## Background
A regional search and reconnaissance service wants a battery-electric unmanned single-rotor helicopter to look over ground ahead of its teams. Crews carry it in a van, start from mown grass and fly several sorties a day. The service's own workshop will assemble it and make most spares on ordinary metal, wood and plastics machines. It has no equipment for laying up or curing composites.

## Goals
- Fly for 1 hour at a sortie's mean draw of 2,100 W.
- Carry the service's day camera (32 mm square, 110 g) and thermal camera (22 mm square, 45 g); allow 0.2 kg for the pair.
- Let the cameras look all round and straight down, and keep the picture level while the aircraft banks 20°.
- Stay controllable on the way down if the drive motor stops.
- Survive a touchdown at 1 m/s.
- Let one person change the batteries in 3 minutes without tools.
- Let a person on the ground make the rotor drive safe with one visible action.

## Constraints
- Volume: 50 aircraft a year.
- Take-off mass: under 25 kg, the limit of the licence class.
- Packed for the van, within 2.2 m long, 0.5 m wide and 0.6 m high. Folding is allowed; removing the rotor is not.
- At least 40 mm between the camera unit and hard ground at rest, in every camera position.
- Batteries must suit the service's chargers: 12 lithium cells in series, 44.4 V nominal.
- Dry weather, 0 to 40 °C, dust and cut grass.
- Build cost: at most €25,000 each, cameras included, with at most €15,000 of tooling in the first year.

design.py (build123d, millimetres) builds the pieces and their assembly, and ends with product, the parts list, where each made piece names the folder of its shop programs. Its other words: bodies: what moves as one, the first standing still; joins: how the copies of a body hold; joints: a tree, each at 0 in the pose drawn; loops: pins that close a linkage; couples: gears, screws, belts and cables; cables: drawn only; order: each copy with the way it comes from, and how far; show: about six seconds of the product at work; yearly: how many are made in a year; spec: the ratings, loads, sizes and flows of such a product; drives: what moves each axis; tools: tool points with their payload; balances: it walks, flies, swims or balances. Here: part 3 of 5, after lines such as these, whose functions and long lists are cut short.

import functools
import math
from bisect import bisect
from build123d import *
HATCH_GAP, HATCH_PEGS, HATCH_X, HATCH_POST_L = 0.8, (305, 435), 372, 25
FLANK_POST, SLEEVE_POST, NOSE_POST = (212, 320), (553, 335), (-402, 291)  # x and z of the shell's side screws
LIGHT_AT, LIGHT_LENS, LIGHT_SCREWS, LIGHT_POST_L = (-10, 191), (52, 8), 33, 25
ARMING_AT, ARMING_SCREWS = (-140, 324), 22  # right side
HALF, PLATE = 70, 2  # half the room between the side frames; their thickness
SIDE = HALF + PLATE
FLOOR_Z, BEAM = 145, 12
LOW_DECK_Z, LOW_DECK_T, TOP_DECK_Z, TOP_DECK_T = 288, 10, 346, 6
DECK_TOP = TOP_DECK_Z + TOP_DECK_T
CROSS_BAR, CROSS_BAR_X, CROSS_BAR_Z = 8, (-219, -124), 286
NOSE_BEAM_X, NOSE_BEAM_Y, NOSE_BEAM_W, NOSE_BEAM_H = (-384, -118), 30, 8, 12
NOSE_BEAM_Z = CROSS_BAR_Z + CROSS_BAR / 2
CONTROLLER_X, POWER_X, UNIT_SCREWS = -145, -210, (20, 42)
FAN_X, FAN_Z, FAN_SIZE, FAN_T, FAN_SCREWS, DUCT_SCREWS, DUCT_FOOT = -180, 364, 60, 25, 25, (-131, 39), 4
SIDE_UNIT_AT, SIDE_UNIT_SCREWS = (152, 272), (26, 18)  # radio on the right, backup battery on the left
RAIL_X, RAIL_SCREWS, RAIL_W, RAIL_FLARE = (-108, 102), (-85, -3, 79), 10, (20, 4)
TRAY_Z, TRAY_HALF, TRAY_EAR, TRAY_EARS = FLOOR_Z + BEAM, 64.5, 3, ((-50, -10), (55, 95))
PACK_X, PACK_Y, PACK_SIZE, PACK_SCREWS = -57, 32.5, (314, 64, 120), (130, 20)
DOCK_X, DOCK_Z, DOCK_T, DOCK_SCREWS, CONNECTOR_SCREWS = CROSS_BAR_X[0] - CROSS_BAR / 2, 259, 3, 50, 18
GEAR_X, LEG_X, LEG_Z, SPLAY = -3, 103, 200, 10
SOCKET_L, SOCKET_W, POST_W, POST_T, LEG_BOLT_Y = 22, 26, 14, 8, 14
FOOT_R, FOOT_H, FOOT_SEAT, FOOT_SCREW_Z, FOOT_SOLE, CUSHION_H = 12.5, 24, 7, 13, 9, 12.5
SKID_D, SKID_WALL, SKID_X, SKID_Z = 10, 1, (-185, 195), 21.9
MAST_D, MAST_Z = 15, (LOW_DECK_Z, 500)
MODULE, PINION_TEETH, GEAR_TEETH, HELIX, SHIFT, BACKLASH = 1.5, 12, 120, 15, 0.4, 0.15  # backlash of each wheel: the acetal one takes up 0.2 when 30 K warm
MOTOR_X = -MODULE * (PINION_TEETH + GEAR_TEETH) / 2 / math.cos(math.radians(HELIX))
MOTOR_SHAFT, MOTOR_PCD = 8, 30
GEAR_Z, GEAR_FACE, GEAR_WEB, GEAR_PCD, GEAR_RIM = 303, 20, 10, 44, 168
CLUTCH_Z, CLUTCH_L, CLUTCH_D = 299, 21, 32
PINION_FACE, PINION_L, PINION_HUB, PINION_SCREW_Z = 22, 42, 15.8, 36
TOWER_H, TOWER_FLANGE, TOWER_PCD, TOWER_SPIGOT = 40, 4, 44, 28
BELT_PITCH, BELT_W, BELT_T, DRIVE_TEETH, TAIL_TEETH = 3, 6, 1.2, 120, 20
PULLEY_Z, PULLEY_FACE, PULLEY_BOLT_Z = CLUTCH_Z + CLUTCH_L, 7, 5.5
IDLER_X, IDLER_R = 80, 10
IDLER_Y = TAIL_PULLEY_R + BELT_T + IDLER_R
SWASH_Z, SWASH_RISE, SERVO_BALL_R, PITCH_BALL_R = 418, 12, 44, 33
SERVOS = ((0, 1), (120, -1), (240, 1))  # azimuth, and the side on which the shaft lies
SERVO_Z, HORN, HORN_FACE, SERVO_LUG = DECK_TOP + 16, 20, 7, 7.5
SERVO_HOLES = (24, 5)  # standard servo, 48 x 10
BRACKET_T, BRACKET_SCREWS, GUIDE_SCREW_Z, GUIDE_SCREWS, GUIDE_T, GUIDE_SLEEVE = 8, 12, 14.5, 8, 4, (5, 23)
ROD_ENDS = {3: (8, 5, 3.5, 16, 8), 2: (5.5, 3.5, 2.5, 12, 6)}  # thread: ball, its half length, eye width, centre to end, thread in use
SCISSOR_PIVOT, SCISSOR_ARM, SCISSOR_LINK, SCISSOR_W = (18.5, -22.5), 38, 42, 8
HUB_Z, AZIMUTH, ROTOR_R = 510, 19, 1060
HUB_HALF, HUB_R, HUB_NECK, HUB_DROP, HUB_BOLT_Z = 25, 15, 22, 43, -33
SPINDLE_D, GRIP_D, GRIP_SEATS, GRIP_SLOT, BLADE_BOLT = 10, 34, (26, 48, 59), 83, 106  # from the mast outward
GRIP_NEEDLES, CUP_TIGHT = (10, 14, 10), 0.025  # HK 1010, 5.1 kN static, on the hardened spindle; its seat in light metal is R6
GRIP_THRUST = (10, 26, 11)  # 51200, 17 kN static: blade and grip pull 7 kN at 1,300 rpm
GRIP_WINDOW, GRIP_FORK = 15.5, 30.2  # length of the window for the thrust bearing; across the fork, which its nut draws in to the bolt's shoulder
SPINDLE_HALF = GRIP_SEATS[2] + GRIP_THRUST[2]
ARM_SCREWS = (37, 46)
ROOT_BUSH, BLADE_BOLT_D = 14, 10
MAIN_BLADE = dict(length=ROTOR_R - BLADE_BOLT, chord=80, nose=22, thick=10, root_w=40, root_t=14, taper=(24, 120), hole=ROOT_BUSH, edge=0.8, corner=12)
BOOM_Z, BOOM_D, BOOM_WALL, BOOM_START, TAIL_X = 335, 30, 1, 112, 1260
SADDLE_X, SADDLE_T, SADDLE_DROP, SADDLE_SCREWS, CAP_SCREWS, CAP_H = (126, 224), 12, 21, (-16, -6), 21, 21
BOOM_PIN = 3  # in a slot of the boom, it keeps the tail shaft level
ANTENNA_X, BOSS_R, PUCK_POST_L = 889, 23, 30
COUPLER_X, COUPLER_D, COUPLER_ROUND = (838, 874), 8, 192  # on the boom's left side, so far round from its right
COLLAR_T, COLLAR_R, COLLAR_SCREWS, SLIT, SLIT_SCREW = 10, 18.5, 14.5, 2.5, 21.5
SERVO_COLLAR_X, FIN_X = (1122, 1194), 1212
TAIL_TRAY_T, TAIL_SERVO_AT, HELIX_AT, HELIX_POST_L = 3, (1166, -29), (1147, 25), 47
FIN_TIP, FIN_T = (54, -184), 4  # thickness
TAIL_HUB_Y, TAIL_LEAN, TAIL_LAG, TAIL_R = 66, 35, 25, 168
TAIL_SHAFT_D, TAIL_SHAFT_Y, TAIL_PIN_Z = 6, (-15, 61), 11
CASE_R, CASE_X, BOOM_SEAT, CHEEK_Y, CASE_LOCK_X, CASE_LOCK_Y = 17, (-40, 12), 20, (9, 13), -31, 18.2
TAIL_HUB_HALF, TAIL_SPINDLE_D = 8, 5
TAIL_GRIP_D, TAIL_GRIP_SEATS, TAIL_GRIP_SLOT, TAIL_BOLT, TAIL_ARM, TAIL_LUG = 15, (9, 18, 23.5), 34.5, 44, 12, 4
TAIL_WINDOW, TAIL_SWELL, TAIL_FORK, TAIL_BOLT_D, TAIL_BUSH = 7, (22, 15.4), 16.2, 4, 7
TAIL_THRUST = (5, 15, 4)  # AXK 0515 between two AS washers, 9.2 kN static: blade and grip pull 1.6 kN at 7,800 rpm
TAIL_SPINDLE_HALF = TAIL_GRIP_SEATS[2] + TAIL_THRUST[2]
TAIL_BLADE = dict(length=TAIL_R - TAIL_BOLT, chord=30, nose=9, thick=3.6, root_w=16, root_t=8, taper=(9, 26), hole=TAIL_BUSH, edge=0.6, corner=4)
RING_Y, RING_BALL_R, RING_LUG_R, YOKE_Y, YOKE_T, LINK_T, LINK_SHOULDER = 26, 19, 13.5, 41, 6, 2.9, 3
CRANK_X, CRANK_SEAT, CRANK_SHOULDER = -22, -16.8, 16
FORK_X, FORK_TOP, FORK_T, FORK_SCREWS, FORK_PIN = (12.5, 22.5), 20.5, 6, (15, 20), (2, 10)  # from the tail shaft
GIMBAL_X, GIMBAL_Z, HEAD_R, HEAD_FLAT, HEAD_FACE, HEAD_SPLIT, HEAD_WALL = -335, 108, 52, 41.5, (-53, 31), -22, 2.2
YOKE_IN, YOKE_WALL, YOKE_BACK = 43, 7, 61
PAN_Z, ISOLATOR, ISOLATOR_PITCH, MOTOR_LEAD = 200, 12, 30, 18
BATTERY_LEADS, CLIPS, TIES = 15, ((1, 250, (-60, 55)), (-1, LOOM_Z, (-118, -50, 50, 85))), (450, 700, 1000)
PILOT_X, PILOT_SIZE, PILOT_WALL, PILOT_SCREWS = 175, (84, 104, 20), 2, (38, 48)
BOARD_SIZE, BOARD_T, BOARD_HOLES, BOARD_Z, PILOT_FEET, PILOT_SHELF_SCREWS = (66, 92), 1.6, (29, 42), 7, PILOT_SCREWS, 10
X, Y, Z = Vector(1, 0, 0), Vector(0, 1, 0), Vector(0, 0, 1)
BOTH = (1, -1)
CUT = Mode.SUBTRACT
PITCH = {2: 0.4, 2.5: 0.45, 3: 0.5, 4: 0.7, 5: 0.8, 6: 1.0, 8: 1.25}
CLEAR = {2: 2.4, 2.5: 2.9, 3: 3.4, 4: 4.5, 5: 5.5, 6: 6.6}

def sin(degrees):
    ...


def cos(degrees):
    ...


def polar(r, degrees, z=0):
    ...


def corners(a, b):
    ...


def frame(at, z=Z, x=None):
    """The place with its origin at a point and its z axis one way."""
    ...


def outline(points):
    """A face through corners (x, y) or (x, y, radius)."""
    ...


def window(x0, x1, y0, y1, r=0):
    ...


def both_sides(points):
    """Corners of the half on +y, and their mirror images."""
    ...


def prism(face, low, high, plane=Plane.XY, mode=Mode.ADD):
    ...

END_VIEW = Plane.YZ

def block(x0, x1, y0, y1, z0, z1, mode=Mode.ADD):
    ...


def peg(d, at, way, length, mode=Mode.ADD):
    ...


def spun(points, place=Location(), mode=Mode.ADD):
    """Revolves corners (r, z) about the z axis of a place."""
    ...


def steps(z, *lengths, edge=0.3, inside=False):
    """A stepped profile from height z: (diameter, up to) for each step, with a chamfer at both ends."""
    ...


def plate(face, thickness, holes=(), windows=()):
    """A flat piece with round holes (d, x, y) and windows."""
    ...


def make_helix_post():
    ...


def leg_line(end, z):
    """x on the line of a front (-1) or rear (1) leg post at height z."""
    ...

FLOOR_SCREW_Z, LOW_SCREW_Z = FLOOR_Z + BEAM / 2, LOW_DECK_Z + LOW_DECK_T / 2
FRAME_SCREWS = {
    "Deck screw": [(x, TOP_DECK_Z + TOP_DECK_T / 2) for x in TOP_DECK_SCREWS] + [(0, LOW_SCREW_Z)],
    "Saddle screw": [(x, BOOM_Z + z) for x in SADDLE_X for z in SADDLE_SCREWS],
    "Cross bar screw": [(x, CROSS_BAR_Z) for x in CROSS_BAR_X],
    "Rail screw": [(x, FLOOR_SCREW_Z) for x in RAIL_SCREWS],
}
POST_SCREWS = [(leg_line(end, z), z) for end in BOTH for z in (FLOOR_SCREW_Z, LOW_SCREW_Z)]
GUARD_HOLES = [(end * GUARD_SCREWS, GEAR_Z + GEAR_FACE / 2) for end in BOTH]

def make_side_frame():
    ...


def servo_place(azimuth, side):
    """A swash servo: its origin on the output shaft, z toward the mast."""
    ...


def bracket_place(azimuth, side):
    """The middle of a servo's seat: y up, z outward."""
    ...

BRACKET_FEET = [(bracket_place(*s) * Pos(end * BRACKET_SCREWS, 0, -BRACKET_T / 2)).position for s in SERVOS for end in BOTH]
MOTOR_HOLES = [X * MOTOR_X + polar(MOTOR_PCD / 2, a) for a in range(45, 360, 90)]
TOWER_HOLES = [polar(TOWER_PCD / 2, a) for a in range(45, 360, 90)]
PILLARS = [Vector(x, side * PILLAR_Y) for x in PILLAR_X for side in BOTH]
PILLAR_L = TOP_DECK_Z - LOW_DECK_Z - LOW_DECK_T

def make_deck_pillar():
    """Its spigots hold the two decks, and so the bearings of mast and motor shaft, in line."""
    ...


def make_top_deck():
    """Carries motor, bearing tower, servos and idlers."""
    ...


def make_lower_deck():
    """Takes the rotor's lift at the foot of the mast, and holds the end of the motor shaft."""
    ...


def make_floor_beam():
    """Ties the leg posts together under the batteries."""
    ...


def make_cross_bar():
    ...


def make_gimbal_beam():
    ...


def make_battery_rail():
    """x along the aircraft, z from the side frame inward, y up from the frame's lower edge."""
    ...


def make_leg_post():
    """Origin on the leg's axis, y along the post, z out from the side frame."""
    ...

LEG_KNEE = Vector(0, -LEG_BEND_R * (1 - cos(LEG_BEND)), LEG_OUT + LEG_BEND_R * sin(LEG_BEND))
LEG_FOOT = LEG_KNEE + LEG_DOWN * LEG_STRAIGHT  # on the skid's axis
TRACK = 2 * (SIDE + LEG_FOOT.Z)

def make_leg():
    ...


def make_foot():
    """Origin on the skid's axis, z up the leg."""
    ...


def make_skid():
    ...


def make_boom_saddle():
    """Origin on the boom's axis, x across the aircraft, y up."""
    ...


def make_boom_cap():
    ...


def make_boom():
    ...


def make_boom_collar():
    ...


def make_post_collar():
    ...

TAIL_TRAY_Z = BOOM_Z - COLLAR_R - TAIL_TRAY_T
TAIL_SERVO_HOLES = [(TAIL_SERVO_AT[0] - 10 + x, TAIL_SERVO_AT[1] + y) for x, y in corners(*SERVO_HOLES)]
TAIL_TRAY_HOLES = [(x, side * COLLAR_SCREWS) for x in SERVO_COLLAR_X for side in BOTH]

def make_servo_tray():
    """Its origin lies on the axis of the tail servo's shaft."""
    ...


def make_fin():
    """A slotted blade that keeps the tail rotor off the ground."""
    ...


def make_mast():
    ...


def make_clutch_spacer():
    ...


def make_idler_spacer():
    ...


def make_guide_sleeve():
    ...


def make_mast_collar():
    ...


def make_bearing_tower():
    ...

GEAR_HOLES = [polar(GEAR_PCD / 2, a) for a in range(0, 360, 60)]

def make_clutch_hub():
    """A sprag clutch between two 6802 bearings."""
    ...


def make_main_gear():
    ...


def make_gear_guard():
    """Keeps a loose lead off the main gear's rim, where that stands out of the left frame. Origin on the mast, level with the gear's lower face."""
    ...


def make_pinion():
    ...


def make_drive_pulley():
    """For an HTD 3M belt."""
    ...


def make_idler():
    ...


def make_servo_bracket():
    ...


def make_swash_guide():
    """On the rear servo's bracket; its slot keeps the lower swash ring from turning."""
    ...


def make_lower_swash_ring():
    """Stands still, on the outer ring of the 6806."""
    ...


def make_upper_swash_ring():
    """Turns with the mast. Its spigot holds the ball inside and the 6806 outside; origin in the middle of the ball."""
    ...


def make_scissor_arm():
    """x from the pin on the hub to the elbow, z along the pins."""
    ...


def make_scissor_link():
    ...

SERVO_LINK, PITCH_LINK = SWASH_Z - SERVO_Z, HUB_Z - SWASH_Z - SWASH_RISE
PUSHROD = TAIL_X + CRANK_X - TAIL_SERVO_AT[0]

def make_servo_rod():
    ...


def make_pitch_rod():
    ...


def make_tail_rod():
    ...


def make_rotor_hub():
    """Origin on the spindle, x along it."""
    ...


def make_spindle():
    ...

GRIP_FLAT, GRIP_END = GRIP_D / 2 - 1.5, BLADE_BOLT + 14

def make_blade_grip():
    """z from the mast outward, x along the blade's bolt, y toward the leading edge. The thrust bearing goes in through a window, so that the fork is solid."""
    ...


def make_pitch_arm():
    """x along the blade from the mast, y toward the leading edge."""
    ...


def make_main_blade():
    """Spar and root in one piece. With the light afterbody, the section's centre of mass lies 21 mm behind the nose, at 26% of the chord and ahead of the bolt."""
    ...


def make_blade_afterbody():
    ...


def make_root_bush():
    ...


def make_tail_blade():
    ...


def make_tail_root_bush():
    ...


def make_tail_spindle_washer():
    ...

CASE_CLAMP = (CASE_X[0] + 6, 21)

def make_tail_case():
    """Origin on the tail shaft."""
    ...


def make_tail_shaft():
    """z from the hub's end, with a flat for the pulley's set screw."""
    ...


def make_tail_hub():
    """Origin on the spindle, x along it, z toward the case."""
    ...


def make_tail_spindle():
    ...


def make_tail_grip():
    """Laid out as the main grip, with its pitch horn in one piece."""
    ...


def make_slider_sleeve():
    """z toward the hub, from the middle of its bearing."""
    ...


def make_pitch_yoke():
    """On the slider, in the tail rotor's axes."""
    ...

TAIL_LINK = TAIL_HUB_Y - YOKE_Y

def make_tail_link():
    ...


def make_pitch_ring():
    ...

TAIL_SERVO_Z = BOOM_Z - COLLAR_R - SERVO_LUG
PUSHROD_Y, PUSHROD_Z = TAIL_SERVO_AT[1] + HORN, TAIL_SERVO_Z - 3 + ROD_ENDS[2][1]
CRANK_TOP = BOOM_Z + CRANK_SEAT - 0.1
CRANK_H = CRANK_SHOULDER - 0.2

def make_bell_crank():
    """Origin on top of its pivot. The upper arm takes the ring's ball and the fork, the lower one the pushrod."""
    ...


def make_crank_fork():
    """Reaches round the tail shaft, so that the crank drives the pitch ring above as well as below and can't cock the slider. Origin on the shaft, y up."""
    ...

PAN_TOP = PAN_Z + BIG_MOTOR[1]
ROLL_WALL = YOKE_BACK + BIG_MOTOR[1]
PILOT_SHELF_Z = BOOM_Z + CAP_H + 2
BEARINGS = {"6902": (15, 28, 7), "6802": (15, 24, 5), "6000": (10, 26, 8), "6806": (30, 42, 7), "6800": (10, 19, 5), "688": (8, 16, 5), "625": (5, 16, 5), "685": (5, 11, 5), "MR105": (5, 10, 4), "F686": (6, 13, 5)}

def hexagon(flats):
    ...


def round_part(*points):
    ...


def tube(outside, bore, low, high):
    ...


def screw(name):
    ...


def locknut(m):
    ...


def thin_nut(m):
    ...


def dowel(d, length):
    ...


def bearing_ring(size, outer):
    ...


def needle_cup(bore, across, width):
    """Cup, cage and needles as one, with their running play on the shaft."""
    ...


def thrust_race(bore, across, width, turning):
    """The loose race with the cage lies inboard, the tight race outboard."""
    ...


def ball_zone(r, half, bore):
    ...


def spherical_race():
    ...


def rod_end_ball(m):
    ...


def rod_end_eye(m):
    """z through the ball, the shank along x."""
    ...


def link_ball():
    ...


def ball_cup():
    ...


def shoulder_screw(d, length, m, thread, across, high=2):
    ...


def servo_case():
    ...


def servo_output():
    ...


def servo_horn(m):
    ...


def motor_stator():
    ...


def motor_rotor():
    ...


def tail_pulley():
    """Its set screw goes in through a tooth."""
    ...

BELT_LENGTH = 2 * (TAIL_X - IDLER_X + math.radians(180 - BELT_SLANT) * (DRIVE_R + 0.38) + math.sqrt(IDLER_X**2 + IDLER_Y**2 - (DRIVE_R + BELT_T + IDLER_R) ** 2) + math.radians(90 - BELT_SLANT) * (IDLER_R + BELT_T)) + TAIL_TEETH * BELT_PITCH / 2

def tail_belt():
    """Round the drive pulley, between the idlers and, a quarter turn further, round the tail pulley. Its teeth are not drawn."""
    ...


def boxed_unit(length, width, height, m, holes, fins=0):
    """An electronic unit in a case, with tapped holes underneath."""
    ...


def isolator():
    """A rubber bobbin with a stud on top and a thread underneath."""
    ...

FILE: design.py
def thumb_screw():
    with BuildPart() as part:
        spun([(0, -10), (2, -10), (2, 0), (4, 0), (4, 6), (7, 6), (7, 10, 1), (0, 10)])
        prism(hexagon(3), 7.5, 10, mode=CUT)
    return part.part


def cooling_fan():
    """z against the air's flow, from the face that it is screwed on by. Its blades are not drawn."""
    half = FAN_SIZE / 2
    with BuildPart() as part:
        plate(window(-half, half, -half, half, 4), FAN_T, [(FAN_SIZE - 3, 0, 0), *((4.3, *p) for p in corners(FAN_SCREWS, FAN_SCREWS))])
        peg(26, Z * 0, Z, FAN_T - 2)
        for a in (0, 90):
            prism(Rot(0, 0, a) * window(1 - half, half - 1, -1.5, 1.5), 0, 3)
    return part.part


def status_light():
    long, high = (size / 2 for size in LIGHT_LENS)
    with BuildPart() as part:
        plate(window(-LIGHT_SCREWS - 4, LIGHT_SCREWS + 4, -5, 5, 4), 2.5, [(CLEAR[3], end * LIGHT_SCREWS, 0) for end in BOTH])
        prism(window(-long, long, -high, high, high), 0, 18)
    return part.part


def arming_socket():
    with BuildPart() as part:
        plate(window(-ARMING_SCREWS - 5, ARMING_SCREWS + 5, -15, 15, 12), 4, [(3, end * ARMING_SCREWS, 0) for end in BOTH])
        spun([(0, -4), (11, -4), (11, 0), (14, 0), (14, 36), (8, 36), (8, 20), (0, 20)])
    return part.part


PLUG_SEATS = [frame((-27, side * BATTERY_LEADS, 12), -X, Y * side) for side in BOTH]


def battery_plug(half=5):
    with BuildPart() as part:
        prism(outline(both_sides([(-10, half), (7, half), (10, 2)])), -8, 16)
    return part.part


PACK_FRONT = PACK_X - PACK_SIZE[0] / 2


def dock_connector():
    """z aft from its flange, x across the aircraft."""
    nose = PACK_FRONT - DOCK_X + 12
    with BuildPart() as part:
        plate(window(-CONNECTOR_SCREWS - 4, CONNECTOR_SCREWS + 4, -7, 7, 3), 4, [(3, end * CONNECTOR_SCREWS, 0) for end in BOTH])
        prism(window(-12, 12, -5, 5, 2), -6, 0)
        prism(window(-14, 14, -7, 7, 3), 0, nose)
        chamfer(part.faces().sort_by(Axis.Z)[-1].edges(), 1.5)
    return part.part


def battery():
    """Cells in a hard case with blind threaded inserts underneath and a socket in front."""
    socket = extrude(END_VIEW.offset(-PACK_SIZE[0] / 2) * Pos(0, DOCK_Z - TRAY_Z - PLATE) * window(-14, 14, -7, 7, 3), 13, dir=X)
    return boxed_unit(*PACK_SIZE, 4, PACK_SCREWS) - socket


def backup_battery():
    """Its switch and charging socket face aft, toward the open belly."""
    with BuildPart() as part:
        add(boxed_unit(66, 50, 20, 3, SIDE_UNIT_SCREWS))
        peg(9, (33, 7, 10), X, 3)
        peg(6, (33, -7, 10), -X, 9, CUT)
    return part.part


def power_module():
    return boxed_unit(54, 96, 20, 3, UNIT_SCREWS).cut(*(seat * battery_plug(4.98) for seat in PLUG_SEATS))


def cable_clip():
    """A strap on a pad that sticks to the side frame."""
    with BuildPart() as part:
        block(-8, 8, -8, 8, 0, 1)
        prism(window(-8, 8, 0, 10, 3) - window(-7, 7, 1, 9, 2), -2, 2, END_VIEW)
    return part.part


def cable_tie(lead=3.2, spread=28):
    """Round the boom and the leads on its +x side, which are so thick and spread over so many degrees each way."""
    def loop_(grow):
        r, reach = BOOM_D / 2 + grow, BOOM_D / 2 + lead + grow
        leave = spread + math.degrees(math.acos(r / reach))
        return Face(Wire([
            Edge.make_three_point_arc(polar(r, leave), -X * r, polar(r, -leave)), Edge.make_line(polar(r, -leave), polar(reach, -spread)),
            Edge.make_three_point_arc(polar(reach, -spread), X * reach, polar(reach, spread)), Edge.make_line(polar(reach, spread), polar(r, leave)),
        ]))

    with BuildPart() as part:
        prism(loop_(0.9) - loop_(0), -1.5, 1.5)
    return part.part


def tail_grip_sleeve():
    section = lambda grow: window(-TAIL_SWELL[0] / 2 - grow, TAIL_SWELL[0] / 2 + grow, -TAIL_SWELL[1] / 2 - grow, TAIL_SWELL[1] / 2 + grow, TAIL_SWELL[1] / 2 + grow)
    with BuildPart() as part:
        prism(section(0.5) - section(0.02), 0, 11)
    return part.part


def gnss_puck():
    with BuildPart() as part:
        spun([(0, -7), (2, -7), (2, 0), (30, 0, 2), (30, 9, 4), (18, 13, 20), (0, 13)])
        prism(window(-33, -8, -10, 10, 4), 1, 18)
    return part.part


# What the aircraft is built of, and where each copy stands
PIECES, SHAPES, PLACES, BODIES, JOINS = {}, {}, {}, {"frame": []}, []
BRIGHT, ANODISED, BLACK, STEEL, GREY = "aluminium", "#1c1c1e anodised aluminium", "#1c1c1e paint", "steel", "#9aa5b1 paint"
AL, AL_HARD, SHAFTING, LAMINATE, ACETAL = "aluminium 6061-T6", "aluminium 7075-T6", "hardened shaft steel", "phenolic laminate", "acetal (POM)"


def listed(name, shape, places, on, listing):
    places = places if isinstance(places, list) else [places]
    PIECES[name], SHAPES[name], PLACES[name] = listing, functools.cache(shape), places
    for k in range(len(places)):
        body = on if isinstance(on, str) else on[k * len(on) // len(places)]
        BODIES.setdefault(body, []).append(f"{name}-{k + 1}")


def made(name, make, material, finish, places, on="frame", **more):
    listed(name, make, places, on, dict(folder=make.__name__[5:], material=material, finish=finish, **more))


def bought(name, sold_as, shape, places, on="frame", **more):
    listed(name, shape, places, on, dict(bought=sold_as, **more))


def screws(name, size, places, on="frame"):
    """Cap heads are of class 12.9, button heads 10.9. Those without a locknut go in with thread locker, the shell's with a nylon patch."""
    bought(name, size, lambda: screw(size), places, on, finish="blackened steel")


def nuts(name, m, places, on="frame"):
    bought(name, f"ISO10511 M{m}", lambda: locknut(m), places, on)


def pins(name, d, length, places, on):
    bought(name, f"ISO2338 {d}x{length}", lambda: dowel(d, length), places, on)


def standoffs(name, d, length, places):
    shape = lambda: round_part((0, -7), (2, -7), (2, 0), (d / 2, 0), (d / 2, length), (2, length), (2, length - 10), (0, length - 10))
    bought(name, f"male-female standoff M4, {d} x {length}", shape, places, material="aluminium", finish=BRIGHT, threads=[thread(4, (0, 0, 0), (0, 0, -7), True), thread(4, (0, 0, length), (0, 0, length - 10))])


def bearings(name, size, places, outer_on, inner_on):
    bore, across, width = BEARINGS[size]
    sold_as = {"6806": "sealed ball bearing 6806", "MR105": "shielded ball bearing MR105", "F686": "flanged ball bearing F686"}.get(size, f"BEARING {size}")
    for ring_, on in (("outer", outer_on), ("inner", inner_on)):
        bought(f"{name} {ring_}", sold_as, functools.partial(bearing_ring, size, ring_ == "outer"), places, on, material="steel")


def thread(m, start, end, male=False):
    return {"male": male, "d": m, "pitch": PITCH[m], "from": list(start), "to": list(end)}


def underside(m, holes, depth, z=0):
    return [thread(m, (x, y, z), (x, y, z + depth)) for x, y in corners(*holes)]


def named(name, *numbers):
    """The copies of a piece: all of them, or those with these numbers."""
    return [f"{name}-{k}" for k in numbers or range(1, len(PLACES[name]) + 1)]


def join(first, second, how):
    """Each copy of the first piece to its share of the second's."""
    a, b = (named(n) if isinstance(n, str) else n for n in (first, second))
    JOINS.extend([one, b[k * len(b) // len(a)], how] for k, one in enumerate(a))


def flank(x, z, side, out=0):
    """A place on the outer face of a side frame, with z pointing out."""
    return frame((x, side * (SIDE + out), z), Y * side)


def within(x, z, side):
    return frame((x, side * HALF, z), -Y * side)


def on_boom(x, up=Z, thickness=COLLAR_T):
    return frame((x - thickness / 2, 0, BOOM_Z), X, Vector(up).cross(X))


FLIP = Rot(180, 0, 0)

# Frame
made("Top deck", make_top_deck, AL, BRIGHT, Pos(0, 0, TOP_DECK_Z))
made("Lower deck", make_lower_deck, AL, BRIGHT, Pos(0, 0, LOW_DECK_Z))
made("Deck pillar", make_deck_pillar, AL, BRIGHT, [Pos(p + Z * (TOP_DECK_Z - PILLAR_L)) for p in PILLARS])
screws("Pillar screw", "ISO7380 M4x16", [frame(p + Z * z, Z * way) for z, way in ((DECK_TOP, 1), (LOW_DECK_Z, -1)) for p in PILLARS])
made("Side frame", make_side_frame, AL, ANODISED, [frame(Y * y, -Y, X) for y in (SIDE, -HALF)])
for name, spots in FRAME_SCREWS.items():
    screws(name, "ISO7380 M3x8", [flank(*p, side) for side in BOTH for p in spots])
made("Floor beam", make_floor_beam, AL, ANODISED, [Pos(leg_line(end, FLOOR_SCREW_Z), 0, FLOOR_SCREW_Z) for end in BOTH])
made("Cross bar", make_cross_bar, AL, BRIGHT, [Pos(x, 0, CROSS_BAR_Z) for x in CROSS_BAR_X])
made("Gimbal beam", make_gimbal_beam, AL, ANODISED, [Pos(0, side * NOSE_BEAM_Y, NOSE_BEAM_Z) for side in BOTH])
screws("Beam screw", "ISO7380 M3x16", [frame((x, side * NOSE_BEAM_Y, NOSE_BEAM_Z - CROSS_BAR), -Z) for x in CROSS_BAR_X for side in BOTH])
made("Battery rail", make_battery_rail, ACETAL, "black plastic", [frame((sum(RAIL_X) / 2, side * HALF, FLOOR_Z), -Y * side, X * side) for side in BOTH])

# Landing gear
LEGS = [frame((GEAR_X + end * LEG_X, side * SIDE, LEG_Z), Y * side, Vector(-end * sin(SPLAY), 0, cos(SPLAY)).cross(Y * side)) for side in BOTH for end in BOTH]
FEET = [frame((leg * Pos(LEG_FOOT)).position, up := (leg * Pos(LEG_KNEE)).position - (leg * Pos(LEG_FOOT)).position, X * math.copysign(1, up.X)) for leg in LEGS]
made("Leg post", make_leg_post, AL_HARD, ANODISED, LEGS)
screws("Leg post screw", "ISO7380 M4x20", [flank(*p, side, POST_T) for side in BOTH for p in POST_SCREWS])
made("Leg", make_leg, AL, ANODISED, LEGS)
LEG_BOLTS = [leg * frame((way * SOCKET_W / 2, 0, LEG_BOLT_Y), X * way) for leg, way in zip(LEGS, (-1, 1, 1, -1))]
screws("Leg bolt", "ISO4762 M4x35", LEG_BOLTS)
nuts("Leg nut", 4, [at * Pos(0, 0, -SOCKET_W) * FLIP for at in LEG_BOLTS])
made("Foot", make_foot, AL, BRIGHT, FEET)
OUTBOARD = [math.copysign(1, Plane(at).y_dir.Y * at.position.Y) for at in FEET]
screws("Foot screw", "ISO7380 M4x25", [at * frame((0, way * FOOT_R, FOOT_SCREW_Z), Y * way) for at, way in zip(FEET, OUTBOARD)])
# Cushions and legs together take 14 J, a touchdown at 1.1 m/s, before a leg yields
bought("Foot cushion", f"cellular polyurethane buffer {2 * FOOT_R:g} x {CUSHION_H}", lambda: round_part((0, -CUSHION_H), (FOOT_R, -CUSHION_H, FOOT_R - 3), (FOOT_R, 0), (0, 0)), [at * Pos(0, 0, -FOOT_SOLE) for at in FEET], material="TPU", finish="#c4c7cc plastic", grams=3)
join("Foot cushion", "Foot", "glue")
made("Skid", make_skid, AL, ANODISED, [frame((SKID_X[0], side * TRACK / 2, SKID_Z), X) for side in BOTH])
screws("Skid set screw", "ISO4026 M4x6", [at * frame(-Y * way * (SKID_D / 2 + 6), -Y * way) for at, way in zip(FEET, OUTBOARD)])
bought("Skid plug", "ribbed tube plug 10 x 1", lambda: round_part((0, -8), (3.8, -8), (4.2, -6), (4.2, 0), (5, 0), (5, 3, 2), (0, 3)), [frame((x, side * TRACK / 2, SKID_Z), X * end) for side in BOTH for x, end in zip(SKID_X, (-1, 1))], material="TPE", finish="black rubber")
join("Skid plug", "Skid", "press")

# Main drive
ROTOR = Pos(0, 0, HUB_Z) * Rot(0, 0, AZIMUTH - 90)
MAST = lambda z: ROTOR * Pos(0, 0, z - HUB_Z)
UPPER_BEARING_Z = DECK_TOP + TOWER_H - 7
made("Bearing tower", make_bearing_tower, AL, BRIGHT, Pos(0, 0, DECK_TOP))
screws("Tower screw", "ISO4762 M4x10", [Pos(p + Z * (DECK_TOP + TOWER_FLANGE)) for p in TOWER_HOLES])
bearings("Mast bearing", "6902", [Pos(0, 0, UPPER_BEARING_Z), Pos(0, 0, LOW_DECK_Z)], "frame", "rotor")
join("Mast bearing outer", ["Bearing tower-1", "Lower deck-1"], "press")
made("Mast", make_mast, SHAFTING, STEEL, MAST(MAST_Z[0]), "rotor")
bought("Mast washer", "wide washer ISO 7093, 6.4 x 18 x 1.6", lambda: tube(18, 6.4, 0, 1.6), MAST(MAST_Z[0] - 1.6), "rotor", material="steel")
screws("Mast screw", "ISO7380 M6x12", MAST(MAST_Z[0] - 1.6) * FLIP, "rotor")
made("Mast collar", make_mast_collar, AL, BRIGHT, MAST(DECK_TOP + TOWER_H), "rotor")
screws("Collar set screw", "ISO4026 M4x5", [MAST(DECK_TOP + TOWER_H + 4.5) * frame(X * side * 12.5, X * side) for side in BOTH], "rotor")
made("Clutch spacer", make_clutch_spacer, AL, BRIGHT, MAST(LOW_DECK_Z + 7), "rotor")
made("Clutch hub", make_clutch_hub, "case-hardening steel 16MnCr5", "blackened steel", Pos(0, 0, CLUTCH_Z), "main gear")
# The cage of sprags lies shut in between the two bearings. They wedge between hub and mast while the motor drives, and let rotor and tail run on when it stops
bought("Sprag clutch", "sprag freewheel FE 423 Z, 15 x 23 x 11, 53 Nm", lambda: tube(23, MAST_D, 0, 11), Pos(0, 0, CLUTCH_Z + 5), "main gear", material="steel", grams=12)
bearings("Clutch bearing", "6802", [Pos(0, 0, CLUTCH_Z + z) for z in (0, CLUTCH_L - 5)], "main gear", "rotor")
join("Clutch bearing outer", "Clutch hub", "press")
made("Main gear", make_main_gear, ACETAL, "white plastic", Pos(0, 0, GEAR_Z), "main gear")
screws("Gear screw", "ISO4762 M4x14", [Pos(p + Z * (GEAR_Z + GEAR_WEB)) for p in GEAR_HOLES], "main gear")
made("Gear guard", make_gear_guard, "PA12", "black plastic", Pos(0, 0, GEAR_Z))
bought("Guard insert", "INSERT M3x4", lambda: tube(4, 3, -4, 0), [frame((x, -SIDE, z), Y) for x, z in GUARD_HOLES])
join("Guard insert", "Gear guard", "press")
screws("Guard screw", "ISO7380 M3x6", [within(*p, -1) for p in GUARD_HOLES])
made("Drive pulley", make_drive_pulley, AL, BRIGHT, MAST(PULLEY_Z), "rotor")
screws("Pulley bolt", "ISO4762 M4x25", MAST(PULLEY_Z + PULLEY_BOLT_Z) * frame(Y * 11, Y), "rotor")
MOTOR = "brushless outrunner motor 6358 with a radial fan in its bell, 350 rpm/V, 44.4 V, 5 kW, 4 Nm peak"
MOTOR_TURN = Rot(0, 0, 180 + 180 / PINION_TEETH)
bought("Motor stator", MOTOR, motor_stator, Pos(MOTOR_X, 0, DECK_TOP), material="steel", finish=BRIGHT, grams=520, threads=[thread(4, polar(MOTOR_PCD / 2, a), polar(MOTOR_PCD / 2, a, 8)) for a in range(45, 360, 90)])
bought("Motor rotor", MOTOR, motor_rotor, Pos(MOTOR_X, 0, DECK_TOP) * MOTOR_TURN, "motor", material="steel", finish="#8c1c1c paint", grams=300)

screws("Motor screw", "ISO4762 M4x12", [frame(p + Z * TOP_DECK_Z, -Z) for p in MOTOR_HOLES])
made("Pinion", make_pinion, "alloy steel 42CrMo4", "blackened steel", Pos(MOTOR_X, 0, GEAR_Z - 1) * MOTOR_TURN, "motor")
screws("Pinion set screw", "ISO4026 M4x4", PLACES["Pinion"][0] * frame((7.5, 0, PINION_SCREW_Z), X), "motor")
join("Pinion", "Motor rotor", "glue")  # retaining compound, besides the set screw on the flat
bearings("Pinion bearing", "688", Pos(MOTOR_X, 0, LOW_DECK_Z), "frame", "motor")
join("Pinion bearing outer", "Lower deck", "glue")
join("Pinion bearing inner", "Motor rotor", "press")  # a push fit that lets the shaft grow
IDLERS, IDLER_BODIES = [Pos(IDLER_X, side * IDLER_Y, BOOM_Z) for side in BOTH], ["right idler", "left idler"]
made("Idler", make_idler, AL, BRIGHT, IDLERS, IDLER_BODIES)
bearings("Idler bearing", "625", [at * Pos(0, 0, -2.5) for at in IDLERS], IDLER_BODIES, "frame")
join("Idler bearing outer", "Idler", "glue")
made("Idler spacer", make_idler_spacer, AL, BRIGHT, [at * Pos(0, 0, 2.5) for at in IDLERS])
screws("Idler screw", "ISO4762 M5x20", [at * Pos(0, 0, -2.5) * FLIP for at in IDLERS])
bought("Tail belt", f"toothed belt HTD 3M, {BELT_W} wide, {round(BELT_LENGTH / BELT_PITCH) * BELT_PITCH} long", tail_belt, Pos(0, 0, BOOM_Z), material="rubber", finish="black rubber")

# Servos
SERVO_PLACES, SERVO_BODIES = [servo_place(*s) for s in SERVOS], ["rear horn", "right horn", "left horn"]
TAIL_SERVO = frame((*TAIL_SERVO_AT, TAIL_SERVO_Z), -Z, -X)
TAIL_HORN = frame((*TAIL_SERVO_AT, TAIL_SERVO_Z), -Z, Y)
for name, sold_as, places, on, finish in (
    ("Swash servo", "brushless digital servo 40 x 20, 8 V, 3.8 Nm, 0.10 s per 60 deg", SERVO_PLACES, SERVO_BODIES, BLACK),
    ("Tail servo", "brushless digital tail servo 40 x 20, 8 V, 2.8 Nm, 0.06 s per 60 deg", [TAIL_SERVO], ["tail horn"], "#a4aaa8 paint"),
):
    bought(f"{name} case", sold_as, servo_case, places, material="aluminium", finish=finish, grams=76)
    bought(f"{name} output", sold_as, servo_output, places, on, material="steel", grams=2, threads=[thread(3, (0, 0, 4), (0, 0, -3))])
for name, m, places, on in (("Swash horn", 3, SERVO_PLACES, SERVO_BODIES), ("Tail horn", 2, [TAIL_HORN], ["tail horn"])):
    bought(name, f"servo horn, 25-tooth spline, M{m} at {HORN}", functools.partial(servo_horn, m), places, on, material="aluminium", finish=BRIGHT, threads=[thread(m, (HORN, 0, 3), (HORN, 0, HORN_FACE))])
# Each horn slides on to a spline and is held by its screw; the spline is not drawn
join("Swash horn", "Swash servo output", "press")
join("Tail horn", "Tail servo output", "press")
screws("Horn screw", "ISO7380 M3x8", [at * Pos(0, 0, HORN_FACE) for at in (*SERVO_PLACES, TAIL_HORN)], [*SERVO_BODIES, "tail horn"])
screws("Servo screw", "ISO7380 M3x8", [at * Pos(10 + x, y, -SERVO_LUG - 2.5) * FLIP for at in SERVO_PLACES for x, y in corners(*SERVO_HOLES)])
made("Servo bracket", make_servo_bracket, AL, BRIGHT, [bracket_place(*s) for s in SERVOS])
screws("Bracket screw", "ISO7380 M3x10", [frame((p.X, p.Y, TOP_DECK_Z), -Z) for p in BRACKET_FEET])
made("Swash guide", make_swash_guide, ACETAL, "black plastic", bracket_place(*SERVOS[0]))
screws("Guide screw", "ISO7380 M3x10", [bracket_place(*SERVOS[0]) * Pos(end * GUIDE_SCREWS, GUIDE_SCREW_Z, GUIDE_T) for end in BOTH])

# Swashplate and links
SWASH, UPPER_SWASH = Pos(0, 0, SWASH_Z), MAST(SWASH_Z)
BALL_JOINT = "self-lubricating polymer spherical bearing KGLM-15, 15 E10 x 26 x 12"  # it turns with the mast, on which it only slides and tilts
bought("Swash ball", BALL_JOINT, lambda: ball_zone(11, 6, MAST_D + 0.05), UPPER_SWASH, "swash ball", material="acetal", finish="#d8cfa0 plastic")
bought("Swash ball race", BALL_JOINT, spherical_race, UPPER_SWASH, "upper swash", material="PA6-GF30", finish="black plastic")
made("Lower swash ring", make_lower_swash_ring, AL_HARD, BRIGHT, SWASH, "lower swash")
made("Upper swash ring", make_upper_swash_ring, AL_HARD, BRIGHT, UPPER_SWASH, "upper swash")
bearings("Swash bearing", "6806", SWASH * Pos(0, 0, -3.5), "lower swash", "upper swash")
join("Swash ball race", "Upper swash ring", "glue")
join("Swash bearing inner", "Upper swash ring", "glue")
join("Swash bearing outer", "Lower swash ring", "glue")
BLADES, GRIP_BODIES = [ROTOR * Rot(0, 0, a) for a in (0, 180)], ["left grip", "right grip"]
SERVO_LINKS, PITCH_LINKS = ["rear link", "right link", "left link"], ["left pitch link", "right pitch link"]
PIVOT, SCISSOR_BALL = Vector(SCISSOR_PIVOT[0], 0, SCISSOR_PIVOT[1]), Vector(PITCH_BALL_R, 0, -PITCH_LINK)
SPAN = (SCISSOR_BALL - PIVOT).length
ELBOW = PIVOT + ((SCISSOR_BALL - PIVOT).normalized() * SCISSOR_ARM).rotate(Axis.Y, -math.degrees(math.acos((SCISSOR_ARM**2 + SPAN**2 - SCISSOR_LINK**2) / (2 * SCISSOR_ARM * SPAN))))
SCISSOR_TOP, SCISSOR_LOW = ROTOR * frame(PIVOT, Y, ELBOW - PIVOT), ROTOR * frame(ELBOW, Y, SCISSOR_BALL - ELBOW)
HORN_BALLS = [frame(polar(SERVO_BALL_R, a, SERVO_Z), polar(-1, a), Z) for a, _ in SERVOS]
LOWER_BALLS = [frame(polar(SERVO_BALL_R, a, SWASH_Z), polar(1, a), -Z) for a, _ in SERVOS]
UPPER_BALLS = [at * frame((0, -PITCH_BALL_R, -PITCH_LINK), -Y, Z) for at in BLADES]
GRIP_BALLS = [at * frame((0, -PITCH_BALL_R, 0), -Y, -Z) for at in BLADES]
DRIVER_BALL = ROTOR * frame(SCISSOR_BALL, Y, ELBOW - SCISSOR_BALL)
BALLS = HORN_BALLS + LOWER_BALLS + UPPER_BALLS + GRIP_BALLS + [DRIVER_BALL]
EYE_BODIES = SERVO_LINKS * 2 + PITCH_LINKS * 2 + ["scissor link"]
BALL_BODIES = SERVO_BODIES + ["lower swash"] * 3 + ["upper swash"] * 2 + GRIP_BODIES + ["upper swash"]


def rod_ends(name, m, places, eye_on, ball_on):
    reach, used = ROD_ENDS[m][3:]
    sold_as = f"ball-joint rod end M{m}"
    bought(f"{name} eye", sold_as, lambda: rod_end_eye(m), places, eye_on, material="PA6", finish="black plastic", threads=[thread(m, (reach, 0, 0), (reach - used - 1, 0, 0))])
    bought(f"{name} ball", sold_as, lambda: rod_end_ball(m), places, ball_on, material="steel")


def jam_nuts(name, m, eyes, on):
    bought(name, f"ISO4035 M{m}", lambda: thin_nut(m), [eye * frame(X * ROD_ENDS[m][3], X) for eye in eyes], on)


def rod_from(eye, m):
    return eye * frame(X * (ROD_ENDS[m][3] - ROD_ENDS[m][4]), X)


rod_ends("Rod end", 3, BALLS, EYE_BODIES, BALL_BODIES)
jam_nuts("Rod end nut", 3, BALLS, EYE_BODIES)
made("Servo rod", make_servo_rod, "stainless steel 304", STEEL, [rod_from(at, 3) for at in HORN_BALLS], SERVO_LINKS)
made("Pitch rod", make_pitch_rod, "stainless steel 304", STEEL, [rod_from(at, 3) for at in UPPER_BALLS], PITCH_LINKS)
HEAD_ON_BALL = Pos(0, 0, ROD_ENDS[3][1])
screws("Horn ball screw", "ISO7380 M3x14", [at * HEAD_ON_BALL for at in HORN_BALLS], SERVO_BODIES)
screws("Ball screw", "ISO7380 M3x16", [at * HEAD_ON_BALL for at in BALLS[4:]], BALL_BODIES[4:])
made("Guide sleeve", make_guide_sleeve, "brass C360", "brass", LOWER_BALLS[0] * HEAD_ON_BALL, "lower swash")
screws("Guide pin", "ISO4762 M3x40", LOWER_BALLS[0] * HEAD_ON_BALL * Pos(0, 0, GUIDE_SLEEVE[1]), "lower swash")
made("Scissor arm", make_scissor_arm, AL, ANODISED, SCISSOR_TOP, "scissor arm")
made("Scissor link", make_scissor_link, AL, ANODISED, SCISSOR_LOW, "scissor link")
pins("Scissor pin", 3, 16, [SCISSOR_TOP * Pos(x, 0, -8) for x in (0, SCISSOR_ARM)], "scissor arm")
join("Scissor pin", "Scissor arm", "press")
bought("Scissor stud", "ROD M3x16", lambda: round_part((0, -16), (1.5, -16), (1.5, 0), (0, 0)), rod_from(DRIVER_BALL, 3) * FLIP, "scissor link")

# Main rotor
GRIP_AXES = frame(Vector(), X, Z)
GRIPS = [at * GRIP_AXES for at in BLADES]
along_grips = lambda grips, *spans: [at * Pos(0, 0, s) for at in grips for s in spans]


def shims(name, bore, across, thick, places, on):
    bought(name, f"shim ring DIN 988 {bore} x {across} x {thick}", lambda: tube(across, bore + 0.05, 0, thick), places, on, material="steel")


def thrust_bearings(name, sold_as, bore, across, width, places, grips, on):
    for race, body in (("loose", grips), ("tight", on)):
        bought(f"{name} {race} race", f"{sold_as}, {bore} x {across} x {width}", functools.partial(thrust_race, bore, across, width, race == "loose"), places, body, material="steel")


made("Rotor hub", make_rotor_hub, AL, BRIGHT, ROTOR, "rotor")
screws("Hub bolt", "ISO4762 M4x30", ROTOR * frame((0, HUB_NECK / 2, HUB_BOLT_Z), Y), "rotor")
nuts("Hub nut", 4, ROTOR * frame((0, -HUB_NECK / 2, HUB_BOLT_Z), -Y), "rotor")
bought("Head damper", "rubber damper bush 10 x 18 x 8, 90 Shore", lambda: tube(18, SPINDLE_D, 0, 8), along_grips(GRIPS, HUB_HALF - 8), "rotor", material="rubber NBR", finish="black rubber")
made("Spindle", make_spindle, SHAFTING, STEEL, GRIPS[0] * Pos(0, 0, -SPINDLE_HALF), "rotor")
shims("Grip shim", 10, 13, 1, along_grips(GRIPS, HUB_HALF), "rotor")
made("Blade grip", make_blade_grip, AL_HARD, BRIGHT, GRIPS, GRIP_BODIES)
bearings("Root bearing", "6000", along_grips(GRIPS, GRIP_SEATS[0]), GRIP_BODIES, "rotor")
join("Root bearing outer", "Blade grip", "press")
bought("Grip bearing", "drawn cup needle roller bearing HK 1010, 10 x 14 x 10", lambda: needle_cup(*GRIP_NEEDLES), along_grips(GRIPS, GRIP_SEATS[1]), GRIP_BODIES, material="steel")
join("Grip bearing", "Blade grip", "press")
thrust_bearings("Grip thrust", "thrust ball bearing 51200", *GRIP_THRUST, along_grips(GRIPS, GRIP_SEATS[2]), GRIP_BODIES, "rotor")
bought("Spindle washer", "hardened heavy washer DIN 7349, 6.4 x 17 x 3", lambda: tube(17, 6.4, 0, 3), along_grips(GRIPS, SPINDLE_HALF), "rotor", material="steel")
screws("Spindle screw", "ISO4762 M6x16", along_grips(GRIPS, SPINDLE_HALF + 3), "rotor")
bought("Grip sleeve", "adhesive-lined heat-shrink sleeve 40/13, 26 long", lambda: tube(GRIP_D + 1, GRIP_D + 0.04, 0, 26), along_grips(GRIPS, GRIP_SEATS[2] - 5), GRIP_BODIES, material="PVC", finish="#c4c7cc plastic")  # keeps the grease in the window
join("Grip sleeve", "Blade grip", "glue")
made("Pitch arm", make_pitch_arm, AL_HARD, BRIGHT, [at * FLIP for at in BLADES], GRIP_BODIES)
screws("Arm screw", "ISO4762 M3x10", [at * frame((0, GRIP_FLAT + 5, s), Y) for at in GRIPS for s in ARM_SCREWS], GRIP_BODIES)
made("Main blade", make_main_blade, AL_HARD, "#6c6f75 paint", [at * Pos(BLADE_BOLT, 0, 0) for at in BLADES], ["left blade", "right blade"])
made("Blade afterbody", make_blade_afterbody, "spruce", "#6c6f75 paint", PLACES["Main blade"], ["left blade", "right blade"])
join("Blade afterbody", "Main blade", "glue")  # toughened epoxy; the blades are then matched in pairs for mass and centre of mass
made("Root bush", make_root_bush, "phosphor bronze", "phosphor bronze", [at * Pos(0, 0, 0.1 - MAIN_BLADE["root_t"] / 2) for at in PLACES["Main blade"]], ["left blade", "right blade"])
join("Root bush", "Main blade", "glue")
bought("Blade bolt", "shoulder screw ISO 7379, 10 x 30, M8, class 12.9", lambda: shoulder_screw(BLADE_BOLT_D, 30, 8, 13, 16, 7), [at * Pos(BLADE_BOLT, 0, GRIP_FORK / 2) for at in BLADES], GRIP_BODIES, material="steel", finish="blackened steel", threads=[thread(8, (0, 0, -30), (0, 0, -43), True)])
bought("Blade washer", "ISO7089 M8", lambda: tube(16, 8.4, 0, 1.6), [at * Pos(BLADE_BOLT, 0, -GRIP_FORK / 2) * FLIP for at in BLADES], GRIP_BODIES)
nuts("Blade nut", 8, [at * Pos(0, 0, 1.6) for at in PLACES["Blade washer"]], GRIP_BODIES)

# Boom
SADDLES = [on_boom(x, thickness=SADDLE_T) for x in SADDLE_X]
made("Boom saddle", make_boom_saddle, AL, BRIGHT, SADDLES)
made("Boom cap", make_boom_cap, AL, BRIGHT, SADDLES)
# With the cassette out, these screws are slackened through the open belly, and the boom is drawn aft to tension the belt
screws("Cap screw", "ISO4762 M4x30", [at * frame((side * CAP_SCREWS, -SADDLE_DROP, SADDLE_T / 2), -Y) for at in SADDLES for side in BOTH])
pins("Boom pin", BOOM_PIN, 6, Pos(SADDLE_X[0], 0, BOOM_Z - BOOM_D / 2 + BOOM_WALL) * FLIP, "frame")
join("Boom pin", ["Boom saddle-1"], "press")
made("Boom", make_boom, AL, ANODISED, Pos(BOOM_START, 0, BOOM_Z))
SERVO_COLLARS, FIN_COLLAR = [on_boom(x) for x in SERVO_COLLAR_X], on_boom(FIN_X, Y)
POST_COLLARS = [on_boom(HATCH_X, Y), on_boom(SLEEVE_POST[0]), on_boom(ANTENNA_X, Y)]
made("Servo collar", make_boom_collar, AL, BRIGHT, SERVO_COLLARS)
made("Fin collar", make_boom_collar, AL, ANODISED, FIN_COLLAR)
made("Post collar", make_post_collar, AL, ANODISED, POST_COLLARS)
screws("Collar screw", "ISO4762 M3x12", [at * frame((6.5, SLIT_SCREW, COLLAR_T / 2), X) for at in (*POST_COLLARS, *SERVO_COLLARS, FIN_COLLAR)])
for name in ("Boom cap", "Servo collar", "Fin collar", "Post collar"):
    join(name, "Boom", "clamp")
made("Fin", make_fin, AL_HARD, ANODISED, frame((FIN_X, -COLLAR_R, BOOM_Z), -Y, X))
screws("Fin screw", "ISO7380 M3x10", [frame((FIN_X, -COLLAR_R - FIN_T, BOOM_Z + side * COLLAR_SCREWS), -Y) for side in BOTH])
made("Servo tray", make_servo_tray, AL, BRIGHT, Pos(*TAIL_SERVO_AT, TAIL_TRAY_Z))
screws("Tray screw", "ISO7380 M3x8", [frame((*p, TAIL_TRAY_Z), -Z) for p in (*TAIL_TRAY_HOLES, HELIX_AT)])
screws("Tail servo screw", "ISO7380 M3x6", [Pos(*p, BOOM_Z - COLLAR_R + 2.5) for p in TAIL_SERVO_HOLES])

# Tail rotor
TAIL_CASE = Pos(TAIL_X, 0, BOOM_Z)
TAIL_ROTOR = frame((TAIL_X, TAIL_HUB_Y, BOOM_Z), -Y, (-sin(TAIL_LEAN), 0, cos(TAIL_LEAN)))
TAIL = lambda y: TAIL_ROTOR * Pos(0, 0, TAIL_HUB_Y - y)
TAIL_BLADES, TAIL_GRIP_BODIES, TAIL_LINKS = [TAIL_ROTOR * Rot(0, 0, a) for a in (0, 180)], ["upper tail grip", "lower tail grip"], ["upper tail link", "lower tail link"]
TAIL_GRIPS = [at * GRIP_AXES for at in TAIL_BLADES]
made("Tail case", make_tail_case, AL, BRIGHT, TAIL_CASE)
join("Tail case", "Boom", "clamp")
screws("Case clamp screw", "ISO4762 M3x14", TAIL_CASE * Pos(*CASE_CLAMP, 6.5))
screws("Case lock screw", "ISO7380 M3x5", TAIL_CASE * frame((CASE_LOCK_X, -CASE_LOCK_Y, 0), -Y))
bearings("Tail bearing", "F686", [TAIL_CASE * frame(Y * side * CHEEK_Y[1], -Y * side) for side in BOTH], "frame", "tail rotor")  # flanges inside, against the thrust
join("Tail bearing outer", "Tail case", "press")
made("Tail shaft", make_tail_shaft, SHAFTING, STEEL, TAIL(TAIL_SHAFT_Y[1]), "tail rotor")
bought("Tail pulley", f"toothed pulley HTD 3M, {TAIL_TEETH} teeth, bore 6", tail_pulley, TAIL(0), "tail rotor", material="aluminium", finish=BRIGHT, threads=[thread(3, (3, 0, 0), (8, 0, 0))])
screws("Pulley set screw", "ISO4026 M3x5", TAIL(0) * frame(X * (TAIL_SHAFT_D / 2 + 4.5), X), "tail rotor")
made("Tail hub", make_tail_hub, AL, ANODISED, TAIL_ROTOR, "tail rotor")
pins("Tail hub pin", 2, 10, TAIL_ROTOR * frame((0, -5, TAIL_PIN_Z), Y), "tail rotor")
join("Tail hub pin", "Tail hub", "press")
bought("Tail damper", "rubber damper bush 5 x 9 x 3, 90 Shore", lambda: tube(9, TAIL_SPINDLE_D, 0, 3), along_grips(TAIL_GRIPS, TAIL_HUB_HALF - 3), "tail rotor", material="rubber NBR", finish="black rubber")
made("Tail spindle", make_tail_spindle, SHAFTING, STEEL, TAIL_GRIPS[0] * Pos(0, 0, -TAIL_SPINDLE_HALF), "tail rotor")
shims("Tail hub shim", 5, 7, 1, along_grips(TAIL_GRIPS, TAIL_HUB_HALF), "tail rotor")
made("Tail grip", make_tail_grip, AL, ANODISED, TAIL_GRIPS, TAIL_GRIP_BODIES)
for name, size, seat in (("Tail root bearing", "685", TAIL_GRIP_SEATS[0]), ("Tail grip bearing", "MR105", TAIL_GRIP_SEATS[1])):
    bearings(name, size, along_grips(TAIL_GRIPS, seat), TAIL_GRIP_BODIES, "tail rotor")
    join(f"{name} outer", "Tail grip", "press")
thrust_bearings("Tail thrust", "needle thrust bearing AXK 0515 with two AS washers", *TAIL_THRUST, along_grips(TAIL_GRIPS, TAIL_GRIP_SEATS[2]), TAIL_GRIP_BODIES, "tail rotor")
made("Tail spindle washer", make_tail_spindle_washer, "stainless steel 303", STEEL, along_grips(TAIL_GRIPS, TAIL_SPINDLE_HALF), "tail rotor")
screws("Tail spindle screw", "ISO4762 M3x8", along_grips(TAIL_GRIPS, TAIL_SPINDLE_HALF + 2), "tail rotor")
bought("Tail grip sleeve", "adhesive-lined heat-shrink sleeve 24/8, 11 long", tail_grip_sleeve, along_grips(TAIL_GRIPS, TAIL_GRIP_SEATS[2] - 2), TAIL_GRIP_BODIES, material="PVC", finish="black plastic")
join("Tail grip sleeve", "Tail grip", "glue")
TAIL_BLADE_BODIES = ["upper tail blade", "lower tail blade"]
made("Tail blade", make_tail_blade, LAMINATE, BLACK, [at * Pos(TAIL_BOLT, 0, 0) * Rot(0, 0, lag) for at, lag in zip(TAIL_BLADES, (0, TAIL_LAG))], TAIL_BLADE_BODIES)
made("Tail root bush", make_tail_root_bush, "phosphor bronze", "phosphor bronze", [at * Pos(0, 0, 0.1 - TAIL_BLADE["root_t"] / 2) for at in PLACES["Tail blade"]], TAIL_BLADE_BODIES)
join("Tail root bush", "Tail blade", "glue")


def small_shoulder_screws(name, places, on="frame"):
    bought(name, f"shoulder screw 4 x {CRANK_SHOULDER}, M3, class 12.9", lambda: shoulder_screw(4, CRANK_SHOULDER, 3, 5, 6), places, on, material="steel", finish="blackened steel", threads=[thread(3, (0, 0, -CRANK_SHOULDER), (0, 0, -CRANK_SHOULDER - 5), True)])


small_shoulder_screws("Tail blade bolt", [at * Pos(TAIL_BOLT, 0, TAIL_FORK / 2) for at in TAIL_BLADES], TAIL_GRIP_BODIES)
bought("Tail blade washer", "ISO7089 M3", lambda: tube(7, 3.2, 0, 0.5), [at * Pos(TAIL_BOLT, 0, -TAIL_FORK / 2) * FLIP for at in TAIL_BLADES], TAIL_GRIP_BODIES)
nuts("Tail blade nut", 3, [at * Pos(0, 0, 0.5) for at in PLACES["Tail blade washer"]], TAIL_GRIP_BODIES)
made("Slider sleeve", make_slider_sleeve, "brass C360", "brass", TAIL(RING_Y) * FLIP, "slider")
made("Pitch yoke", make_pitch_yoke, AL, ANODISED, TAIL(YOKE_Y), "slider")
join("Pitch yoke", "Slider sleeve", "glue")
PITCH_RING = frame((TAIL_X, RING_Y, BOOM_Z), Y, X)
RING_BALL = Vector(TAIL_X, RING_Y, BOOM_Z - RING_BALL_R)
made("Pitch ring", make_pitch_ring, AL, BRIGHT, PITCH_RING, "pitch ring")
bearings("Slider bearing", "688", PITCH_RING * Pos(0, 0, -2.5), "pitch ring", "slider")
join("Slider bearing outer", "Pitch ring", "glue")
BALL_STUD = "ball joint 5 with M2 stud and press-in cup"
bought("Ring ball cup", BALL_STUD, ball_cup, frame(RING_BALL, -Z), "bell crank", material="acetal", finish="black plastic")
bought("Ring ball", BALL_STUD, link_ball, frame(RING_BALL, -Z), "pitch ring", material="steel", threads=[thread(2, (0, 0, -5), (0, 0, -8.5), True)])
LINK_FACE = TAIL_GRIP_SEATS[0] + TAIL_LUG
made("Tail link", make_tail_link, ACETAL, "black plastic", [at * frame((LINK_FACE + 0.05, -TAIL_ARM, 0), X, Z) for at in TAIL_BLADES], TAIL_LINKS)
LINK_PINS = [at * frame((LINK_FACE + LINK_SHOULDER, -TAIL_ARM, z), X) for z in (0, TAIL_LINK) for at in TAIL_BLADES]
bought("Link screw", f"shoulder screw 3 x {LINK_SHOULDER}, M2", lambda: shoulder_screw(3, LINK_SHOULDER, 2, 3.5, 5), LINK_PINS, [*TAIL_GRIP_BODIES, "slider", "slider"], material="steel", threads=[thread(2, (0, 0, -LINK_SHOULDER), (0, 0, -LINK_SHOULDER - 3.5), True)])
CRANK = Vector(TAIL_X + CRANK_X, RING_Y, CRANK_TOP)
made("Bell crank", make_bell_crank, AL, BRIGHT, Pos(CRANK), "bell crank")
join("Ring ball cup", "Bell crank", "press")
small_shoulder_screws("Crank screw", frame(CRANK - Z * (CRANK_H + 0.1), -Z))
made("Crank fork", make_crank_fork, AL, ANODISED, frame((TAIL_X, RING_Y, BOOM_Z), -Y, X), "bell crank")
pins("Fork pin", *FORK_PIN, Pos(TAIL_X, RING_Y, BOOM_Z + FORK_TOP - FORK_PIN[1]), "bell crank")
join("Fork pin", "Crank fork", "press")
screws("Fork screw", "ISO4762 M2.5x10", [frame((TAIL_X + x, RING_Y, CRANK_TOP - 4), -Z) for x in FORK_SCREWS], "bell crank")
PUSHROD_BALLS = [frame((TAIL_SERVO_AT[0] + x, PUSHROD_Y, PUSHROD_Z), Z, way) for x, way in ((0, X), (PUSHROD, -X))]
rod_ends("Tail rod end", 2, PUSHROD_BALLS, "pushrod", ["tail horn", "bell crank"])
jam_nuts("Tail rod end nut", 2, PUSHROD_BALLS, "pushrod")
made("Tail rod", make_tail_rod, "stainless steel 304", STEEL, rod_from(PUSHROD_BALLS[0], 2), "pushrod")
screws("Tail ball screw", "ISO4762 M2x10", [at * Pos(0, 0, ROD_ENDS[2][1]) for at in PUSHROD_BALLS], ["tail horn", "bell crank"])

# Antennas
PUCK_Z, HELIX_Z = BOOM_Z + BOSS_R + PUCK_POST_L, BOOM_Z - COLLAR_R + HELIX_POST_L
standoffs("Puck post", 7, PUCK_POST_L, Pos(ANTENNA_X, 0, BOOM_Z + BOSS_R))
bought("GNSS puck", "GNSS receiver and compass puck 60 mm, 5 V", gnss_puck, Pos(ANTENNA_X, 0, PUCK_Z), material="ABS", finish="white plastic", grams=48, threads=[thread(4, (0, 0, 0), (0, 0, -7), True)])
bought("Puck boot", "strain relief boot for a 3 mm lead", lambda: round_part((1.6, 0), (4, 0), (4, 16), (2.2, 24), (1.6, 24)), frame((ANTENNA_X - 33, 0, PUCK_Z + 11), -X), material="TPE", finish="black plastic")
join("Puck boot", "GNSS puck", "glue")
HANGING = frame((ANTENNA_X, 0, BOOM_Z - BOSS_R), -Z)
bought("Antenna socket", "right-angle TNC antenna mount with M4 steel stud", lambda: round_part((0, -7), (2, -7), (2, 0), (10, 0), (10, 30, 2), (3, 30), (3, 22), (0, 22)), HANGING, material="brass", finish="black plastic", grams=26, threads=[thread(4, (0, 0, 0), (0, 0, -7), True), thread(6, (0, 0, 22), (0, 0, 30))])
bought("Antenna filter", "in-line band-pass filter, TNC", lambda: round_part((0, 23), (3, 23), (3, 30), (7.5, 30), (7.5, 59), (9, 59), (9, 103), (3, 103), (3, 95), (0, 95)), HANGING, material="brass", finish=STEEL, grams=40, threads=[thread(6, (0, 0, 23), (0, 0, 30), True), thread(6, (0, 0, 95), (0, 0, 103))])
bought("Rod antenna", "data link dipole antenna, TNC", lambda: round_part((0, 96), (3, 96), (3, 103), (8.5, 103), (8.5, 180, 3), (0, 180)), HANGING, material="ABS", finish="black plastic", grams=22, threads=[thread(6, (0, 0, 96), (0, 0, 103), True)])
COUPLER = Vector(0, cos(COUPLER_ROUND), sin(COUPLER_ROUND))
COUPLER_AT = lambda x: Vector(x, 0, BOOM_Z) + COUPLER * (BOOM_D + COUPLER_D) / 2
bought("Lead coupler", "in-line coaxial coupler with a right-angle plug, SMA", lambda: round_part((0, 0), *steps(0, (COUPLER_D, COUPLER_X[1] - COUPLER_X[0]), edge=1), (0, COUPLER_X[1] - COUPLER_X[0])), frame(COUPLER_AT(COUPLER_X[0]), X), material="brass", finish=STEEL, grams=9)
bought("Coupler tie", "cable tie 3 x 150", lambda: cable_tie(COUPLER_D, 8), frame((COUPLER_X[1] - 5, 0, BOOM_Z), X, COUPLER), material="PA6", finish="black plastic", flexible=True)
join("Coupler tie", "Boom", "tie")
join("Coupler tie", "Lead coupler", "tie")
made("Helix post", make_helix_post, AL, ANODISED, Pos(*HELIX_AT, BOOM_Z - COLLAR_R))
bought("Helix antenna", "GNSS helix antenna with receiver, 33 x 61, 5 V", lambda: round_part((0, -6), (1.5, -6), (1.5, 0), (16.5, 0, 4), (16.5, 61, 2), (0, 61)), Pos(*HELIX_AT, HELIX_Z), material="ABS", finish="#3a3d4a plastic", grams=28, threads=[thread(3, (0, 0, 0), (0, 0, -6), True)])

# Gimbal
HEAD = Pos(GIMBAL_X, 0, GIMBAL_Z)
PAN_MOTOR, ROLL_MOTOR, TILT_MOTOR = frame((GIMBAL_X, 0, PAN_TOP), -Z), HEAD * frame(X * ROLL_WALL, -X, Z), HEAD * frame(Y * YOKE_IN, -Y)
GIMBAL_FEET = [Pos(GIMBAL_X + x, y, NOSE_BEAM_Z - ISOLATOR) for x, y in corners(ISOLATOR_PITCH, ISOLATOR_PITCH)]
PILOT_MOUNTS = [Pos(PILOT_X + x, y, PILOT_SHELF_Z + PLATE) for x, y in corners(*PILOT_FEET)]
bought("Isolator", "rubber bobbin isolator 10 x 12, M3", isolator, GIMBAL_FEET + PILOT_MOUNTS, material="rubber", finish="black rubber", threads=[thread(3, (0, 0, 0), (0, 0, 5)), thread(3, (0, 0, ISOLATOR), (0, 0, ISOLATOR + 6), True)])
screws("Gimbal screw", "ISO7380 M3x8", [at * Pos(0, 0, -4) * FLIP for at in GIMBAL_FEET])
